**Background**

A maker of 1U rack servers needs a fanless heat sink for its 150 W processors. The chassis fans blow air along it. Technicians fit and change processors on site, so the processor must travel to its socket hanging from the heat sink, with no hand near the contacts. We need 100,000 a year.

**Goals**

- Processor lid at 80 °C or less at 150 W, with 6.3 l/s of air at 35 °C.
- Mass 300 g or less without the processor.
- Processor, heat sink and socket fit together one way round only.
- Service with a T30 driver and a flat blade. Fasteners stay on the heat sink, and each clears its stud while the others are tight.
- Cost €14 or less, assembled.

**Constraints**

- Room: 80 mm across the air, 110 mm along it, and 29 mm above the processor's lid.
- Socket: LGA 3647 narrow. Positions are from its centre, x across the air and y along it, in mm.
- M4 x 0.7 studs at (34, 47.5), (-34, -47.5) and (±34.5, 0), each with 4.2 mm of thread run to a shoulder. Tightening torque is 1.36 N·m.
- The corner studs are fixed. The middle two sit on leaf springs and together pull 800 to 1,350 N, which must leave no permanent set.
- Guide pins at (-34, 47.5) and (34, -47.5) need bores of 5 and 6.8 mm.
- Processor: package 56.5 x 76 x 1.3 mm, notched in both long edges 26 mm off centre. The lid is 47 x 67 mm, its top 4.3 mm above the package's underside, with a low step round its foot.
- The face on the lid is flat within 0.1 mm before clamping.
- Any plastic part over 4 g is V-0 to UL 94.

We make cooling hardware, with die casting, skiving, moulding, machining, presses, brazing and reflow lines. Suppliers cover extrusions, fasteners, springs, two-phase parts, rubber, plating and print.

---

**What 45 K has to pay for**

The lid may run 45 K above the inlet air, which is 0.30 K/W at 150 W. The air itself takes a good part of that: 150 W into 6.3 l/s warms it by about 20 K. The rest must cover grease, spreading, fins and the step from metal to air, so I need a lot of fin area and little loss on the way to it.

The other hard case is mechanical. The two middle studs pull up to 1,350 N, or 675 N each, 69 mm apart, while the processor pushes back between them. The base is a loaded beam as well as a heat path.

**Fins round six obstacles**

Four studs and two guide pins stand along the sides, and a driver must reach the studs from above. The simple answer is to put fins only between them: 27 rows at 1.96 mm pitch, 52.9 mm wide. All the air would then go through 9.1 cm² at 6.9 m/s, or escape round the sides.

I add six rows on each side, cut into banks 34 mm long that fit between the nuts. The 39 rows open 13.2 cm² (39 x 1.66 x 20.4 mm), so the air runs at 4.8 m/s. Total fin area is about 0.15 m², of which the banks give about a fifth.

The body is 78 x 108 mm, which leaves 1 mm all round.

**Folded fins or extruded ones**

An extrusion with 1 mm walls and the same gaps would hold about 29 fins across this width, against 39. I choose 0.3 mm aluminium 1050 strip, folded in a progressive die. At 60 W/m²K a fin 21 mm high and 0.3 mm thick still works at about 80%.

Each fin is a channel. Its foot gives the solder an area, its roof closes the gap so that air can't leave upward, and both set the pitch. Tongues on foot and roof drop over teeth on the next fin, so the stack holds together before soldering. Long and short fins share the lock and make one stack. The last fin in the two banks where the stack ends has no tongues.

**Getting heat to the ends**

About a sixth of the fin area lies beyond each end of the lid, so about 25 W must go each way. Through a plain aluminium base that costs 25 W x 0.043 m / (167 W/mK x 0.000390 m²) = 17 K, if the heat enters at the middle. A copper base of this size weighs about 360 g after its holes, over the whole mass limit.

A vapour chamber would spread well, but a hollow plate also needs something to carry 1,350 N across it. That doesn't suit €14.

I use two bought heat pipes, 6 mm tube flattened to 8 x 2.5 mm and bent at R18, three tube diameters. Each is a lopsided U, and the second is the first turned half round, so there is one part to buy. They cross the middle side by side. Each sends one leg under the long fins and one under an outer bank.

A copper contact plate, 48 x 68 x 2.6 mm, gathers the heat from the lid.

**A base that stays a beam**

The base is 5 mm of aluminium 6061-T6. The pipes lie in grooves 2.6 mm deep and the plate in a recess 0.6 mm deep, which leaves a floor of 1.8 mm. Cutting through to let the pipes touch the copper would leave only a 0.9 mm rib in a gap 17.5 mm wide between the load nuts. The floor costs little: with about 1,000 mm² of pipe over the plate, 150 W x 0.0018 m / (167 x 0.001) is 1.6 K.

I estimate 134 MPa beside the middle holes, against a yield of 240 MPa. At 4.5 mm it would be 165 MPa, and about 200 MPa if the solder creeps, when one edge of each middle hole might just yield. A 6 mm base would be safer still, but it adds about 22 g, nearly all the mass margin, and stands 0.3 mm over the height unless the fins shrink.

**Nuts that lift clear and stay**

The server's springs set the load, so the heat sink needs no springs, only nuts that run down to the studs' shoulders. Each nut runs 4.2 mm and floats 4.4 mm, so as drawn it clears its stud by 0.2 mm while the others are tight.

A lip on the nut's shank then meets a ledge in a split nylon bush. The ledge sits high inside the base's hole. At the base's underside it would push the lip's end 5.1 mm below the base; here it is 1.3 mm, within the thickness of the carrier's frame.

The nut's flat face would bear on only a 0.15 mm wide ring round the 7.2 mm hole, at about 195 MPa. A steel washer of 8.4 mm brings the base's share down to 675 N / 14.7 mm² = 46 MPa.

**Carrying the processor**

A moulded carrier clips under the base and holds the package by two clips. Loose clips on the heat sink would be cheaper, but wouldn't guide the module onto the pins.

Three features fix the direction. Two keys enter the package's notches. A peg enters a blind hole in the base and holds the carrier 2.5 mm off if it is turned. The 5 and 6.8 mm bores match the guide pins. The carrier is PC-ABS V-0, because it is the one plastic part over 4 g.

**Making 100,000**

The base is sawn from extruded flat bar, milled from both sides and nickel plated so that solder wets it. A die casting would need less cutting, but common casting alloys conduct worse. The contact plate is blanked from 3 mm half-hard copper, and the fins are plated as a locked stack. Nuts are cold headed, bushes and carrier moulded, washers pressed.

Brazing would burst the water-filled pipes and soften the base. Tin-bismuth solder, reflowed at about 170 °C, joins plate, pipes and fins in one pass.

**Order of assembly**

1. Lay the plate in the pasted recess, press the pipes into their grooves and set the fin stack on top in a jig.
2. Reflow, clean, and skim the copper by 0.4 mm.
3. Put washers and nuts in from above, and push the bushes over the lips and into the base from below.
4. Stick on the label and print the grease.
5. Clip the processor into the carrier, and the carrier to the base.

**Check against the brief**

- **Lid at 80 °C:** to be tested. My estimate is 0.24 K/W, or 71 °C.
- **Room:** met, at 78 x 108 mm in 80 x 110 mm, and 28.3 mm of the 29 mm from lid to label.
- **Mass:** not shown yet. The parts come to about 276 g; solder and nickel plating must be worked out and fit in the other 24 g.
- **One way round:** met at all three joints.
- **Hands off the contacts:** the processor hangs by clips that reach 0.7 mm under it, and the hand stays above the base. The clips' hold is to be tested.
- **Captive fasteners:** the lift is open, with 4.4 mm of float for 4.2 mm of run. The tolerances of base, washer, nut and bush must be added up, and the float raised if they exceed 0.2 mm. How long the bushes hold is to be tested.
- **Service tools:** met. The T30 driver frees the module, and a blade fits gaps in the carrier to prise the lid off the grease.
- **1.36 N·m:** to be tested at the recess, which is 2 mm deep. The neck sees about 94 MPa in shear.
- **1,350 N without set:** to be tested. If the solder creeps, I expect about 200 x (4.5 / 5)² = 162 MPa in the base, and 240 x (4.5 / 5)² = 194 MPa at the worst edge of each middle hole. Before release the base must pass this pull with crept solder.
- **Flatness:** to be tested after the skim. Under load the face may bow by 0.03 mm, or 0.06 mm with crept solder.
- **V-0:** depends on the PC-ABS grade, which must be rated V-0 at the carrier's thin walls, 0.9 mm at the guide collars and 0.8 mm at the hook tips.
- **€14:** not costed. Bar stock, pressed fins, two identical pipes and one reflow serve it, but parts and assembly must be priced before tooling.
- **100,000 a year:** the processes suit it. Line rates are still to be worked out, for 5.1 million fins among others.

Some weak spots remain. Two of the four outer banks have no pipe under them and are fed through the base alone. The outer fins dent under a hard pinch, so the module is lifted by the fins' ends. The carrier's end hooks would strain 5.4% at a stiff root (1.5 x 1.4 x 0.7 / 5.2²), so they rely on the thin bar under them twisting. The strain with that twist must be calculated, and the hooks thinned if it is too much for PC-ABS; repeated fitting must be tested. The bushes grip with only about 2 N when new. Both guide bores need checking against the socket's drawing before tooling.

design.py (build123d, millimetres) builds the pieces and their assembly, and ends with product, the parts list, where each made piece names the folder of its shop programs. Its other words: bodies: what moves as one, the first standing still; joins: how the copies of a body hold; joints: a tree, each at 0 in the pose drawn; flexible: thin and springy; stops: copies that meet at the end of a range; order: each copy with the way it comes from, and how far; show: about six seconds of the product at work; stands: false if it is held, hung or bolted down; mounted: what a wall, door or bench holds; set: formed after fitting; prop: only held or worked on; part_of: the larger machine; carries: the load of its use; yearly: how many are made in a year; spec: the ratings, loads, sizes and flows of such a product; tools: tool points with their payload.

FILE: design.py
"""Passive 1U heat sink for a 150 W server processor. x runs across the fins, y along the air."""

from itertools import pairwise
from math import radians, tan

from build123d import *


# Base; heights count from its underside
BASE_W, BASE_L, BASE_T, BASE_R = 78, 108, 5, 0.8
MID_X, CORNER_X, CORNER_Y = 34.5, 34, 47.5  # studs and guide pins of the LGA 3647 narrow bolster plate
NUTS = [(CORNER_X, CORNER_Y), (-CORNER_X, -CORNER_Y), (-MID_X, 0), (MID_X, 0)]  # in the order of tightening
GUIDES = [(-CORNER_X, CORNER_Y), (CORNER_X, -CORNER_Y)]
GUIDE_W, GUIDE_L = 9, 11
POCKET_W, POCKET_DEPTH = 8.5, 2  # under each nut, open to the edge
SETBACK, SETBACK_X, SETBACK_R = 1.5, 29.5, 3.2  # of the end faces at the corner nuts, for the carrier's hooks
NUT_HOLE, SIDE_GAP, FLOOR_GAP = 7.2, 0.15, 0.1  # solder fills the gaps round plate and pipes
RECESS_DEPTH = 0.6  # shallow, so that the base runs on unbroken under the pipes and carries the clamp load
PEG_AT, PEG_HOLE, PEG_DEPTH = (25, 48), 6, 3  # at the pin 1 corner only, so that the carrier fits one way round

# Contact plate and grease
PLATE_W, PLATE_L, PLATE_T, PLATE_R = 48, 68, 2.6, 3.5
GREASE_T, GREASE_RIM = 0.1, 1

# Heat pipes: 6 mm tube, flattened and bent to a lopsided U
PIPE_R, PIPE_Y = 18, 4.6
PIPE_W, PIPE_T, PIPE_EDGE_R = 8, 2.5, 1.1
PIPE_OUTER_END, PIPE_INNER_END = (33, 37), (-22, 46)  # of the groove's middle line
PIPE_SHORT = 0.7  # each end stops short of the groove's, for the pipe's length tolerance
GROOVE_EASED_R = 14  # the groove is wider round the outer bend
GROOVE_DEPTH = PIPE_T + FLOOR_GAP

# Fins
FIN_T, FIN_H, FIN_PITCH, FIN_CORNER = 0.3, 21, 1.96, 2
BEND_R, FLANGE_CORNER = 0.3, 0.8
FOLD = BEND_R + FIN_T
LONG_COUNT, LONG_L, SLOPE_L, SLOPE_H = 27, 107, 6, 7.5
SHORT_COUNT, SHORT_L, SHORT_Y = 6, 34, 24.5
SHORT_LOCKS = [-11, 11]
LONG_LOCKS = [bank + y for bank in (-SHORT_Y, SHORT_Y) for y in SHORT_LOCKS]
# Zipper lock: a flange's tongue lies in the next fin's notch, and its window drops over that fin's tooth
TOOTH_W, NOTCH_W, NOTCH_L, TONGUE_L, TONGUE_TIP_W, LOCK_PLAY = 1.2, 2.8, 0.9, 1.5, 0.6, 0.05
NICK_Y, NICK_R = 5, 0.5  # in the free edges of the last fin
EDGE_NICKS, EDGE_NICK_DEPTH = (9, 16), 0.2  # heights in a long fin's front edge; a short fin has only the lower one

# Label
LABEL_W, LABEL_R = 48, 1.5
LABEL_T = 0.2

# Captive nut: M4 for the bolster plate's stud, T30 recess to ISO 10664
HEAD_D, HEAD_H, HEAD_R = 8, 5.2, 0.25
CUP_D, CUP_FLOOR_D, CUP_DEPTH = 7, 6.6, 1.7
TORX_A, TORX_B, TORX_FLUTE_R, TORX_LOBE_R, TORX_DEPTH = 5.6, 4.05, 1.2, 0.3, 2
THREAD_D, THREAD_PITCH, MOUTH_D, TURNS = 4, 0.7, 4.3, 6  # it runs so many turns down to the stud's shoulder
NECK_D, LIP_D, LIP_H, LIP_CHAMFER, CONE_H = 5, 5.8, 0.7, 0.3, 0.7  # the cone under the head centres the washer
FLOAT = TURNS * THREAD_PITCH + 0.2  # each nut rises clear of its stud while the others stay tight
WASHER_D, WASHER_T = 8.4, 0.8
WASHER_BORE = 6
# Retainer: a split bush in the base's hole; the nut's lip slides up in it as far as a ledge at its top
SQUEEZE = 0.3  # it is drawn as moulded: the hole closes each diameter by so much, and its spring keeps it there
RETAINER_D, RETAINER_T = 7.7 + SQUEEZE, 2.3
SLEEVE_D, SLEEVE_H, SLEEVE_BORE, SLEEVE_LEAD = NUT_HOLE + SQUEEZE, 2.4, 6 + SQUEEZE, 0.3
LEDGE_BORE, LEDGE_T, RETAINER_SLIT = 5.2 + SQUEEZE, 0.6, 1.6
NUT_Z = BASE_T + WASHER_T
LIP_Z = POCKET_DEPTH + SLEEVE_H - LEDGE_T - FLOAT - NUT_Z  # its top, from the face under the head
SHANK_L = LIP_H - LIP_Z

# Processor: LGA 3647 package
CHIP_W, CHIP_L, CHIP_T, LID_W, LID_L, LID_T = 56.5, 76, 1.3, 47, 67, 3
BRIM_W, BRIM_T = 2.3, 1.2  # the step round the lid's foot
LID_Z = RECESS_DEPTH - PLATE_T - GREASE_T
CHIP_Z = LID_Z - LID_T - CHIP_T

# Carrier; its top face lies against the base
FRAME_T, FRAME_END_Y, FRAME_R, NUT_OPENING = 1.5, 35, 1.5, 8.2
WALL, PLAY, DRAFT = 1, 0.2, 0.6
CATCH_PLAY, RIM_GAP = 0.2, 0.4  # under each barb and over the lid's brim, so that only the lid's top bears
BIG_BORE = 6.8  # for the thick guide pin of the LGA 3647 bolster plate
SMALL_BORE, LEAD_IN = 5, 0.5  # for its thin pin: the module goes on one way round only
COLLAR_H, COLLAR_END, POST_T, POST_ANGLE, POST_H = 2.5, 1, 1.2, 120, 8
BARB_LAND, HOOK_TIP_T = 0.2, 0.8
END_HOOK_X, END_HOOK_T = 32.3, 1.4
END_HOOK = (END_HOOK_T, 3.8, 3, 8.5, 0.8)  # thickness and width at the root, width at the tip, height, barb
HOLE_HOOK, HOLE_HOOK_GAP = (WALL, 4.6, 2.6, 9.3, 0.85), 5.6
WINDOW_PLAY, WINDOW_R, ROOT_R, SLOT_W, BAR_W, BAR_L = 0.5, 1.3, 0.5, 1.4, 1.6, 14
FENCE_T, FENCE_L, FENCE_Y, KEY_D, DROP, FUNNEL_H = 1.2, 10, 26, 1.4, 8.8, 1.2
PEG_D, PEG_H, MARK_AT, MARK_R = 4, 2.5, (17, 47), 2.5  # the mark is the pin 1 triangle
PRY_W, PRY_Y = 7, 13
KEYS = [(side * CHIP_W / 2, FENCE_Y) for side in (1, -1)]
CLIP, CLIP_Y = (1.2, 8, 7, DROP, 0.9), CHIP_L / 2 + PLAY
END_HOOK_Y = BASE_L / 2 - END_HOOK_T
POST_R = GUIDE_W / 2 - PLAY
# Each kind of hook: place of its root, sizes, height of its catch, radius to which it is bowed
HOOKS = [
    (Location((END_HOOK_X, END_HOOK_Y, 0), (0, 0, 180)), END_HOOK, BASE_T + CATCH_PLAY, 0),
    (Location((-CORNER_X, CORNER_Y + GUIDE_L / 2 - PLAY, 0)), HOLE_HOOK, BASE_T + CATCH_PLAY, POST_R),
    (Location((0, CLIP_Y, 0), (180, 0, 0)), CLIP, CATCH_PLAY - CHIP_Z, 0),
]

BOTTOM = (Align.CENTER, Align.CENTER, Align.MIN)


def pipe_path(outer_r=PIPE_R):
    """Middle line of a heat pipe, from the leg under the long fins to the leg under the short ones."""
    with BuildLine() as path:
        FilletPolyline(PIPE_INNER_END, (PIPE_INNER_END[0], PIPE_Y), (PIPE_OUTER_END[0], PIPE_Y), PIPE_OUTER_END, radius=[PIPE_R, outer_r])
    return path.wire()


def base_outline():
    with BuildSketch() as outline:
        x, y = BASE_W / 2, BASE_L / 2
        half = [(x, y - SETBACK), (SETBACK_X, y - SETBACK), (SETBACK_X - SETBACK, y), (-x, y)]
        Polygon(*half, *[(-u, -v) for u, v in half], align=None)
        fillet(outline.vertices().filter_by(lambda v: abs(v.X) == x), BASE_R)
        fillet(outline.vertices().filter_by(lambda v: abs(v.X) == SETBACK_X), SETBACK_R)
    return outline.sketch


def guide_outline(width=GUIDE_W):
    """The long hole round a guide pin, or what lies in it at another width."""
    with BuildSketch() as slot:
        SlotCenterToCenter(GUIDE_L - GUIDE_W, width, rotation=90)
    return slot.sketch


def groove_outline():
    with BuildSketch() as groove:
        for radius in (PIPE_R, GROOVE_EASED_R):
            SlotArc(pipe_path(radius), PIPE_W + 2 * SIDE_GAP)
    return groove.sketch


def recess_outline():
    with BuildSketch() as recess:
        RectangleRounded(PLATE_W, PLATE_L, PLATE_R)
        offset(amount=SIDE_GAP)
    return recess.sketch


def make_base():
    with BuildPart() as base:
        extrude(base_outline(), BASE_T)
        with BuildSketch():
            with Locations(*NUTS):
                Circle(NUT_HOLE / 2)
            with Locations(*GUIDES):
                add(guide_outline())
        extrude(amount=BASE_T, mode=Mode.SUBTRACT)
        with BuildSketch():  # pockets for the retainers
            with Locations(*[(side * (MID_X + POCKET_W / 2), 0) for side in (1, -1)]):
                SlotCenterToCenter(POCKET_W, POCKET_W)
            with Locations(*[(side * (CORNER_X + POCKET_W), side * (CORNER_Y + POCKET_W)) for side in (1, -1)]):
                RectangleRounded(3 * POCKET_W, 3 * POCKET_W, POCKET_W / 2)
        extrude(amount=POCKET_DEPTH, mode=Mode.SUBTRACT)
        extrude(recess_outline(), RECESS_DEPTH, mode=Mode.SUBTRACT)
        with Locations(PEG_AT):
            Cylinder(PEG_HOLE / 2, PEG_DEPTH, align=BOTTOM, mode=Mode.SUBTRACT)
        with BuildSketch(Plane.XY.offset(BASE_T)):  # pipe grooves
            with PolarLocations(0, 2):
                add(groove_outline())
        extrude(amount=-GROOVE_DEPTH, mode=Mode.SUBTRACT)
    return base.part


def make_contact_plate():
    with BuildPart() as plate:
        with BuildSketch():
            RectangleRounded(PLATE_W, PLATE_L, PLATE_R)
        extrude(amount=-PLATE_T)
    return plate.part


def make_heat_pipe():
    with BuildPart() as pipe:
        with BuildSketch():
            path = pipe_path()
            SlotArc(path.trim(PIPE_SHORT / path.length, 1 - PIPE_SHORT / path.length), PIPE_W)
        extrude(amount=PIPE_T)
        fillet(pipe.edges().filter_by(Plane.XY), PIPE_EDGE_R)
    return pipe.part


def web_outline(length, locks, sloped):
    """The upright part of a fin between its folds, with a tooth above and below at each lock."""
    with BuildSketch() as web:
        with Locations((0, FIN_H / 2)):
            Rectangle(length, FIN_H - 2 * FOLD)
        near, far = web.vertices().group_by(Axis.Y)[-1].sort_by(Axis.X)
        if sloped:
            with Locations(far):
                Polygon((0, 0), (-SLOPE_L, 0), (0, -SLOPE_H), align=None, mode=Mode.SUBTRACT)
        fillet([near] if sloped else [near, far], FIN_CORNER)
        with Locations(*[(EDGE_NICK_DEPTH - NICK_R - length / 2, z) for z in (EDGE_NICKS if sloped else EDGE_NICKS[:1])]):
            Circle(NICK_R, mode=Mode.SUBTRACT)
        with Locations(*[(y, FIN_H / 2) for y in locks]):
            Rectangle(TOOTH_W, FIN_H)
    return web.sketch


def flange_outline(start, end, locks, tongues):
    """A fin's foot or roof in plan, from the outer face of the web."""
    left = (Align.MIN, Align.CENTER)
    with BuildSketch() as plan:
        with Locations((0, (start + end) / 2)):
            Rectangle(FIN_PITCH, end - start, align=left)
        fillet(plan.vertices().group_by(Axis.X)[-1], FLANGE_CORNER)
        if tongues:
            with Locations(*[(FIN_PITCH, y) for y in locks]):
                Rectangle(NOTCH_L - LOCK_PLAY, NOTCH_W - 2 * LOCK_PLAY, align=left)
                Rectangle(TONGUE_L, TONGUE_TIP_W, align=left)
        else:
            with Locations((FIN_PITCH, -NICK_Y), (FIN_PITCH, NICK_Y)):
                Circle(NICK_R, mode=Mode.SUBTRACT)
        with Locations(*[(0, y) for y in locks]):
            Rectangle(NOTCH_L, NOTCH_W, align=left, mode=Mode.SUBTRACT)
            Rectangle(FIN_PITCH + FIN_T + LOCK_PLAY, TOOTH_W + 2 * LOCK_PLAY, align=left, mode=Mode.SUBTRACT)
    return plan.sketch


def fin_outlines(length, locks, sloped=False, tongues=True):
    """Web, foot and roof of a fin."""
    roof = -length / 2 + FIN_CORNER, length / 2 - (SLOPE_L if sloped else FIN_CORNER)
    return web_outline(length, locks, sloped), flange_outline(-length / 2, length / 2, locks, tongues), flange_outline(*roof, locks, tongues)


def fin(web, foot, roof):
    """A channel: the foot is soldered down, and the roof closes the gap to the next fin."""
    with BuildPart() as part:
        extrude(foot, FOLD)
        extrude(Pos(Z=FIN_H) * roof, -FOLD)
        with BuildSketch(Plane.XZ):  # the channel's section rounds both folds
            with Locations((FIN_H / 2, FIN_H / 2)):
                RectangleRounded(FIN_H, FIN_H, FOLD)
                offset(amount=-FIN_T, mode=Mode.SUBTRACT)
        extrude(amount=LONG_L, both=True, mode=Mode.INTERSECT)
        extrude(Plane.YZ * web, FIN_T)
    return part.part


def make_long_fin():
    return fin(*fin_outlines(LONG_L, LONG_LOCKS, sloped=True))


def make_short_fin():
    return fin(*fin_outlines(SHORT_L, SHORT_LOCKS))


def make_end_fin():
    """The last fin of the stack has no tongues."""
    return fin(*fin_outlines(SHORT_L, SHORT_LOCKS, tongues=False))


def torx_outline():
    with BuildSketch() as torx:
        Circle(TORX_A / 2)
        with PolarLocations(TORX_B / 2 + TORX_FLUTE_R, 6):
            Circle(TORX_FLUTE_R, mode=Mode.SUBTRACT)
        fillet(torx.vertices(), TORX_LOBE_R)
    return torx.sketch


def make_nut():
    """The origin lies in the face that bears on the washer."""
    with BuildPart() as nut:
        Cylinder(HEAD_D / 2, HEAD_H, align=BOTTOM)
        fillet(nut.edges().filter_by(GeomType.CIRCLE), HEAD_R)
        with BuildSketch(Plane.XZ):  # cone, neck and lip
            neck, lip = NECK_D / 2, LIP_D / 2
            Polygon((0, 0), (0, -SHANK_L), (lip, -SHANK_L), (lip, LIP_Z), (neck, LIP_Z), (neck, -CONE_H), (lip, 0), align=None)
        revolve(axis=Axis.Z)
        chamfer(nut.edges().sort_by(Axis.Z)[0], LIP_CHAMFER)
        with Locations((0, 0, HEAD_H - CUP_DEPTH)):
            Cone(CUP_FLOOR_D / 2, CUP_D / 2, CUP_DEPTH, align=BOTTOM, mode=Mode.SUBTRACT)
        extrude(Pos(Z=HEAD_H - CUP_DEPTH) * torx_outline(), -TORX_DEPTH, mode=Mode.SUBTRACT)
        with Locations(Plane((0, 0, -SHANK_L), z_dir=(0, 0, -1))):  # the countersink finds the stud
            CounterSinkHole(THREAD_D / 2, MOUTH_D / 2, counter_sink_angle=90)
    return nut.part


def make_washer():
    with BuildPart() as washer:
        Cylinder(WASHER_D / 2, WASHER_T, align=BOTTOM)
        Hole(WASHER_BORE / 2)
    return washer.part


def make_retainer():
    """Springs over the nut's lip and then enters the base's hole, which keeps it shut. The origin lies in the flange's seat."""
    with BuildPart() as bush:
        Cylinder(SLEEVE_D / 2, SLEEVE_H, align=BOTTOM)
        chamfer(bush.edges().sort_by(Axis.Z)[-1], SLEEVE_LEAD)
        with Locations((0, 0, -RETAINER_T)):
            Cylinder(RETAINER_D / 2, RETAINER_T, align=BOTTOM)
        with Locations(Plane((0, 0, -RETAINER_T), z_dir=(0, 0, -1))):
            CounterSinkHole(SLEEVE_BORE / 2, SLEEVE_BORE / 2 + SLEEVE_LEAD, RETAINER_T + SLEEVE_H - LEDGE_T, counter_sink_angle=60)
        Hole(LEDGE_BORE / 2)
        Box(RETAINER_D, RETAINER_SLIT, RETAINER_D, align=(Align.MAX, Align.CENTER, Align.CENTER), mode=Mode.SUBTRACT)
    return bush.part


def hook_body(side, sizes, bow):
    """A side view, drawn out straight or round the radius bow, and tapered from root to tip."""
    _, root, tip, height, _ = sizes
    with BuildPart() as body:
        with BuildSketch(Plane.YZ):
            Polygon(*side, align=None)
        if bow:
            revolve(axis=Axis((0, -bow, 0), (0, 0, 1)))
        else:
            extrude(amount=root, both=True)
        with BuildSketch(Plane.XZ):
            Polygon((-root / 2, 0), (root / 2, 0), (tip / 2, height), (-tip / 2, height), align=None)
        extrude(amount=3 * WALL, both=True, mode=Mode.INTERSECT)
    return body.part


def hook(sizes, catch, bow):
    """A snap hook whose barb points to +y; its stem leans that way by the draft and thins toward the tip."""
    thick, _, _, height, barb = sizes
    lean = tan(radians(DRAFT))
    back = height * lean - WALL
    side = [(-thick, 0), (0, 0), (catch * lean, catch), (barb, catch), (barb, catch + BARB_LAND), (back + HOOK_TIP_T, height), (back, height)]
    return hook_body(side, sizes, bow)


def post():
    """Locates the carrier in a long hole of the base: a low collar, and a taller blade at its inner end."""
    with BuildPart() as part:
        with BuildSketch():
            add(guide_outline(2 * POST_R))
            Circle(BIG_BORE / 2, mode=Mode.SUBTRACT)
            split(bisect_by=Plane((0, COLLAR_END, 0), z_dir=(0, -1, 0)))
        extrude(amount=COLLAR_H)
        with BuildSketch(Plane((0, (GUIDE_W - GUIDE_L) / 2, COLLAR_H))):
            Circle(POST_R)
            Circle(POST_R - POST_T, mode=Mode.SUBTRACT)
            spread = GUIDE_W * tan(radians(POST_ANGLE / 2))
            Polygon((0, 0), (-spread, -GUIDE_W), (spread, -GUIDE_W), align=None, mode=Mode.INTERSECT)
        extrude(amount=POST_H - COLLAR_H, taper=DRAFT)
        chamfer(part.edges().group_by(Axis.Z)[-1].sort_by(SortBy.LENGTH)[-1], LEAD_IN)
    return part.part


def key():
    """A pointed pin for a notch of the processor; the fences meet the package first."""
    with BuildPart() as pin:
        with BuildSketch(Plane.XY.offset(-FRAME_T)):
            Circle(KEY_D / 2)
        extrude(amount=FRAME_T + FUNNEL_H - DROP + PLAY, taper=DRAFT)
        chamfer(pin.edges().sort_by(Axis.Z)[0], KEY_D / 4)
    return pin.part


def make_carrier():
    """Holds the processor under the base until the module is bolted down."""
    window = PLATE_W + 2 * WINDOW_PLAY, PLATE_L + 2 * WINDOW_PLAY, PLATE_R + WINDOW_PLAY
    waist = CHIP_W + 2 * (PLAY + FENCE_T)
    under = Plane.XY.offset(-FRAME_T)
    with BuildPart() as carrier:
        with BuildSketch() as frame:
            Rectangle(BASE_W, BASE_L)
            with GridLocations(waist + BASE_W, 0, 2, 1):  # the waist passes the middle nuts
                Rectangle(BASE_W, 2 * FRAME_END_Y, mode=Mode.SUBTRACT)
            fillet(frame.vertices().filter_by(lambda v: abs(v.Y) < CORNER_Y or v.X * v.Y < 0), FRAME_R)
            for turn in (Rot(), Rot(Z=180)):  # a window under each barb
                with Locations(turn):
                    with Locations((END_HOOK_X, END_HOOK_Y)):
                        RectangleRounded(END_HOOK[1] + 2 * WINDOW_R, 3 * WALL, WINDOW_R, align=(Align.CENTER, Align.MAX), mode=Mode.SUBTRACT)
                    with Locations((-CORNER_X, BASE_L / 2)):
                        Rectangle(HOLE_HOOK_GAP, GUIDE_W, mode=Mode.SUBTRACT)
                    with Locations((0, CLIP_Y - SLOT_W / 2), (0, CLIP_Y + BAR_W + SLOT_W / 2)):  # each clip stands on a bar that twists
                        SlotOverall(BAR_L, SLOT_W, mode=Mode.SUBTRACT)
            with Locations(*GUIDES):
                add(guide_outline(2 * POST_R))
            with Locations(*NUTS[:2]):
                Circle(NUT_OPENING / 2, mode=Mode.SUBTRACT)
            with Locations(MARK_AT):
                RegularPolygon(MARK_R, 3, rotation=45, mode=Mode.SUBTRACT)
        extrude(amount=-FRAME_T)
        for (x, y), bore in zip(GUIDES, (SMALL_BORE, BIG_BORE)):
            with Locations(Plane((x, y, -FRAME_T), z_dir=(0, 0, -1))):
                CounterSinkHole(bore / 2, bore / 2 + LEAD_IN, counter_sink_angle=90)
        with Locations(PEG_AT):
            Cylinder(PEG_D / 2, PEG_H, align=BOTTOM)
            Hole(PEG_D / 2 - WALL)
        with BuildSketch():  # a rim round the window lies over the lid's brim
            RectangleRounded(*window)
            offset(amount=FENCE_T)
        extrude(amount=LID_Z - LID_T + BRIM_T + RIM_GAP, taper=DRAFT)
        fillet(carrier.edges(Select.NEW).filter_by_position(Axis.Z, -FRAME_T - PLAY, -FRAME_T + PLAY), ROOT_R)
        with BuildSketch():
            RectangleRounded(*window)
        extrude(amount=-DROP, taper=-DRAFT, mode=Mode.SUBTRACT)
        with BuildSketch(under):  # a gap in each side lets a blade prise the lid off the grease by its brim
            with Locations((0, PRY_Y)):
                Rectangle(BASE_W, PRY_W)
        extrude(amount=-DROP, mode=Mode.SUBTRACT)
        with BuildSketch(under):  # fences beside the processor
            with GridLocations(waist - FENCE_T, 2 * FENCE_Y, 2, 2):
                Rectangle(FENCE_T, FENCE_L)
        extrude(amount=FRAME_T - DROP, taper=DRAFT)
        with BuildSketch(Plane.XZ):  # their ends form a funnel
            with Locations((0, -DROP)):
                Trapezoid(CHIP_W + 2 * (PLAY + LEAD_IN), FUNNEL_H, 65, align=(Align.CENTER, Align.MIN))
        extrude(amount=FRAME_END_Y, both=True, mode=Mode.SUBTRACT)
        with Locations(*KEYS):
            add(key())
        for turn in (Rot(), Rot(Z=180)):
            add(turn * Pos(GUIDES[0]) * post())
            for place, sizes, catch, bow in HOOKS:
                add(turn * place * hook(sizes, catch, bow))
    return carrier.part


def make_label():
    with BuildPart() as label:
        with BuildSketch():
            RectangleRounded(LABEL_W, LABEL_W, LABEL_R)
        extrude(amount=LABEL_T)
    return label.part


def make_grease():
    with BuildPart() as grease:
        with BuildSketch():
            RectangleRounded(PLATE_W - 2 * GREASE_RIM, PLATE_L - 2 * GREASE_RIM, PLATE_R - GREASE_RIM)
        extrude(amount=GREASE_T)
    return grease.part


def make_processor():
    with BuildPart() as chip:
        with BuildSketch():
            Rectangle(CHIP_W, CHIP_L)
            with Locations(*KEYS):
                Circle(KEY_D / 2 + PLAY, mode=Mode.SUBTRACT)
        extrude(amount=CHIP_T)
        with BuildSketch(Plane.XY.offset(CHIP_T)):
            RectangleRounded(LID_W, LID_L, PLATE_R)
        extrude(amount=LID_T)
        with BuildSketch(Plane.XY.offset(CHIP_T)):
            RectangleRounded(LID_W + 2 * BRIM_W, LID_L + 2 * BRIM_W, PLATE_R)
        extrude(amount=BRIM_T)
    return chip.part


def at(x=0, y=0, z=0, turn=0):
    """A place above the base's underside; the carrier's fences reach down to the floor."""
    return Location((x, y, DROP + z), (0, 0, turn))


ROWS = LONG_COUNT + 2 * SHORT_COUNT

ROW_X = [(row - ROWS / 2) * FIN_PITCH for row in range(ROWS)]
LONG_ROWS = range(SHORT_COUNT, SHORT_COUNT + LONG_COUNT)

SHORT_ROWS = [row for row in range(ROWS - 1) if row not in LONG_ROWS]
BANKS = (-SHORT_Y, SHORT_Y)

if __name__ == "__main__":
    long_fin, short_fin, end_fin = make_long_fin(), make_short_fin(), make_end_fin()
    pipe, nut, washer, retainer = make_heat_pipe(), make_nut(), make_washer(), make_retainer()
    assembly = Compound(children=[
        at() * make_base(),  # Base-1
        at(z=RECESS_DEPTH) * make_contact_plate(),  # Contact plate-1
        *[at(z=BASE_T - PIPE_T, turn=turn) * pipe for turn in (0, 180)],  # Heat pipe
        *[at(ROW_X[row], 0, BASE_T) * long_fin for row in LONG_ROWS],  # Long fin
        *[at(ROW_X[row], y, BASE_T) * short_fin for row in SHORT_ROWS for y in BANKS],  # Short fin
        *[at(ROW_X[-1], y, BASE_T) * end_fin for y in BANKS],  # End fin
        *[at(x, y, BASE_T) * washer for x, y in NUTS],  # Washer
        *[at(x, y, NUT_Z) * nut for x, y in NUTS],  # Nut
        *[at(x, y, POCKET_DEPTH, 0 if x > 0 else 180) * retainer for x, y in NUTS],  # Retainer
        at(z=BASE_T + FIN_H) * make_label(),  # Label-1
        at(z=LID_Z) * make_grease(),  # Thermal grease-1
        at() * make_carrier(),  # Carrier-1
        at(z=CHIP_Z) * make_processor(),  # Processor-1
    ])


def fin_name(row, bank):
    if row in LONG_ROWS:
        return f"Long fin-{LONG_ROWS.index(row) + 1}"
    if row in SHORT_ROWS:
        return f"Short fin-{2 * SHORT_ROWS.index(row) + bank + 1}"
    return f"End fin-{bank + 1}"


def fin_seat(row, bank):
    """What most of a fin's foot lies on: the outer leg of a pipe, or the base."""
    leg_x = (-PIPE_OUTER_END[0], PIPE_OUTER_END[0])[bank]
    return f"Heat pipe-{2 - bank}" if abs(ROW_X[row] + FIN_PITCH / 2 - leg_x) < PIPE_W / 2 else "Base-1"


PIPES = ["Heat pipe-1", "Heat pipe-2"]
FOUR, WATTS = (1, 2, 3, 4), 150
UP, DOWN = [0, 0, 1], [0, 0, -1]
FIN_STOCK = {"material": "aluminium 1050-H14", "finish": "nickel"}

product = {
    "name": "1U server processor heat sink",
    "yearly": 100000,
    "part_of": "1U rack server",
    "stands": False,
    "mounted": ["Processor-1"],  # the server's socket bears the processor and its four studs hold the nuts
    "pieces": {
        "Base": {"folder": "base", "material": "aluminium 6061-T6", "finish": "nickel"},
        "Contact plate": {"folder": "contact_plate", "material": "copper", "finish": "copper"},
        "Heat pipe": {"bought": "heat pipe 6 x 120, sintered wick, bent and flattened to 2.5", "material": "copper", "finish": "nickel", "grams": 13},
        "Long fin": {"folder": "long_fin", **FIN_STOCK, "set": True},
        "Short fin": {"folder": "short_fin", **FIN_STOCK, "set": True},
        "End fin": {"folder": "end_fin", **FIN_STOCK},
        "Washer": {"folder": "washer", "material": "spring steel", "finish": "black paint"},
        "Nut": {"folder": "nut", "material": "bolt steel 23MnB4", "finish": "nickel",
                "threads": [{"male": False, "d": THREAD_D, "pitch": THREAD_PITCH, "from": [0, 0, -SHANK_L], "to": [0, 0, HEAD_H - CUP_DEPTH - TORX_DEPTH]}]},
        "Retainer": {"folder": "retainer", "material": "PA6", "finish": "grey plastic", "flexible": True},
        "Label": {"folder": "label", "material": "PET", "finish": "#e6e6e6 plastic"},
        "Thermal grease": {"bought": "thermal grease 5 W/mK, printed 0.1 thick", "material": "silicone", "finish": "grey plastic", "grams": 0.8},
        "Carrier": {"folder": "carrier", "material": "PC-ABS V0", "finish": "black plastic"},
        "Processor": {"bought": f"LGA 3647 processor {WATTS} W", "prop": True, "finish": "nickel", "grams": 110},
    },
    "bodies": {"sink": ["Base-1"], **{f"nut {n}": [f"Nut-{n}"] for n in FOUR}},
    "joins": [
        # tin-bismuth paste on the nickel, reflowed in one pass in a jig that locates the fin stack
        ["Contact plate-1", "Base-1", "solder"],
        *[[pipe, "Base-1", "solder"] for pipe in PIPES],
        *sorted({(fin_name(row, bank), fin_seat(row, bank), "solder") for row in range(ROWS) for bank in (0, 1)}),
        # foot and roof stand open while their tongues pass over the next fin's teeth, and are then pressed square behind them
        *sorted({(fin_name(a, bank), fin_name(b, bank), "crimp") for a, b in pairwise(range(ROWS)) for bank in (0, 1)}),
        *[[f"Retainer-{n}", "Base-1", "press"] for n in FOUR],
        *[["Label-1", fin_name(row, 0), "glue"] for row in LONG_ROWS if abs(ROW_X[row] + FIN_PITCH / 2) < LABEL_W / 2 - FIN_PITCH],
        ["Thermal grease-1", "Contact plate-1", "glue"],  # the paste only clings and never sets
        ["Thermal grease-1", "Processor-1", "rests"],
        ["Processor-1", "Carrier-1", "snap"],
        ["Carrier-1", "Base-1", "snap"],
    ],
    # Each nut turns and floats in its hole. In the server it also runs down an M4 stud to the stud's
    # shoulder, where friction under the leaf springs' load keeps it; studs and springs are left out
    "joints": [{"name": f"nut {n}", "type": "turn-slide", "on": "sink", "moves": f"nut {n}", "at": [x, y, DROP + NUT_Z], "axis": UP, "range": [0, FLOAT]} for n, (x, y) in zip(FOUR, NUTS)],
    "stops": [stop for n in FOUR for stop in (
        {"joint": f"nut {n}.slide", "at": 0, "between": [f"Nut-{n}", f"Washer-{n}"]},
        {"joint": f"nut {n}.slide", "at": FLOAT, "between": [f"Nut-{n}", f"Retainer-{n}"]})],
    "order": [
        # the stack is locked at the press and plated whole, not fin by fin
        {"group": "fin stack", "steps": [{"put": sorted({fin_name(row, 0), fin_name(row, 1)}), "from": [-1, 0, 0], "travel": 10} for row in reversed(range(ROWS))]},
        {"put": ["Base-1"]},
        {"put": ["Contact plate-1"], "from": DOWN, "travel": 10},
        {"put": PIPES, "from": UP, "travel": 10},
        {"put": ["@fin stack"], "from": UP, "travel": 20},
        {"put": [f"Washer-{n}" for n in FOUR], "from": UP, "travel": 25},
        {"put": [f"Nut-{n}" for n in FOUR], "from": UP, "travel": 30},
        {"put": [f"Retainer-{n}" for n in FOUR], "from": DOWN, "travel": 10},
        {"put": ["Label-1"], "from": UP, "travel": 10},
        {"put": ["Thermal grease-1"], "from": DOWN, "travel": 10},
        {"group": "processor in carrier", "steps": [{"put": ["Carrier-1"]}, {"put": ["Processor-1"], "from": DOWN, "travel": 10}]},
        {"put": ["@processor in carrier"], "from": DOWN, "travel": 15},
    ],
    "show": [
        *[{"move": {f"nut {n}.turn": 360 * TURNS, f"nut {n}.slide": TURNS * THREAD_PITCH}, "seconds": 0.7} for n in reversed(FOUR)],
        *[{"move": {f"nut {n}.turn": 0, f"nut {n}.slide": 0}, "seconds": 0.8} for n in FOUR],
    ],
    "carries": [{"on": ["Nut-3", "Nut-4"], "newtons": 1350}],  # the bolster plate's leaf springs
    "spec": {
        "size": [BASE_L, BASE_W, None],
        "grams": 276,
        "watts": WATTS,  # heat carried off; it draws no power
        "mates": [[f"Nut-{n}", "M4"] for n in FOUR],
        "loads": [{"joint": "nut 3.turn", "newton_metres": 1.36}],
        "swap": {"pull": UP, "grip": "Short fin-1", "tools": True, "undo": [f"Nut-{n}" for n in FOUR]},  # held by the ends of a whole bank
        # the server's fans give 6.3 l/s: 3 m/s in a lane of 78 x 27, which its baffle narrows to 3.9 m/s at the fins' face
        "air": {"in": [0, -1, 0], "watts": WATTS, "rise": 20, "inlet": 35, "m_s": 3},
    },
}
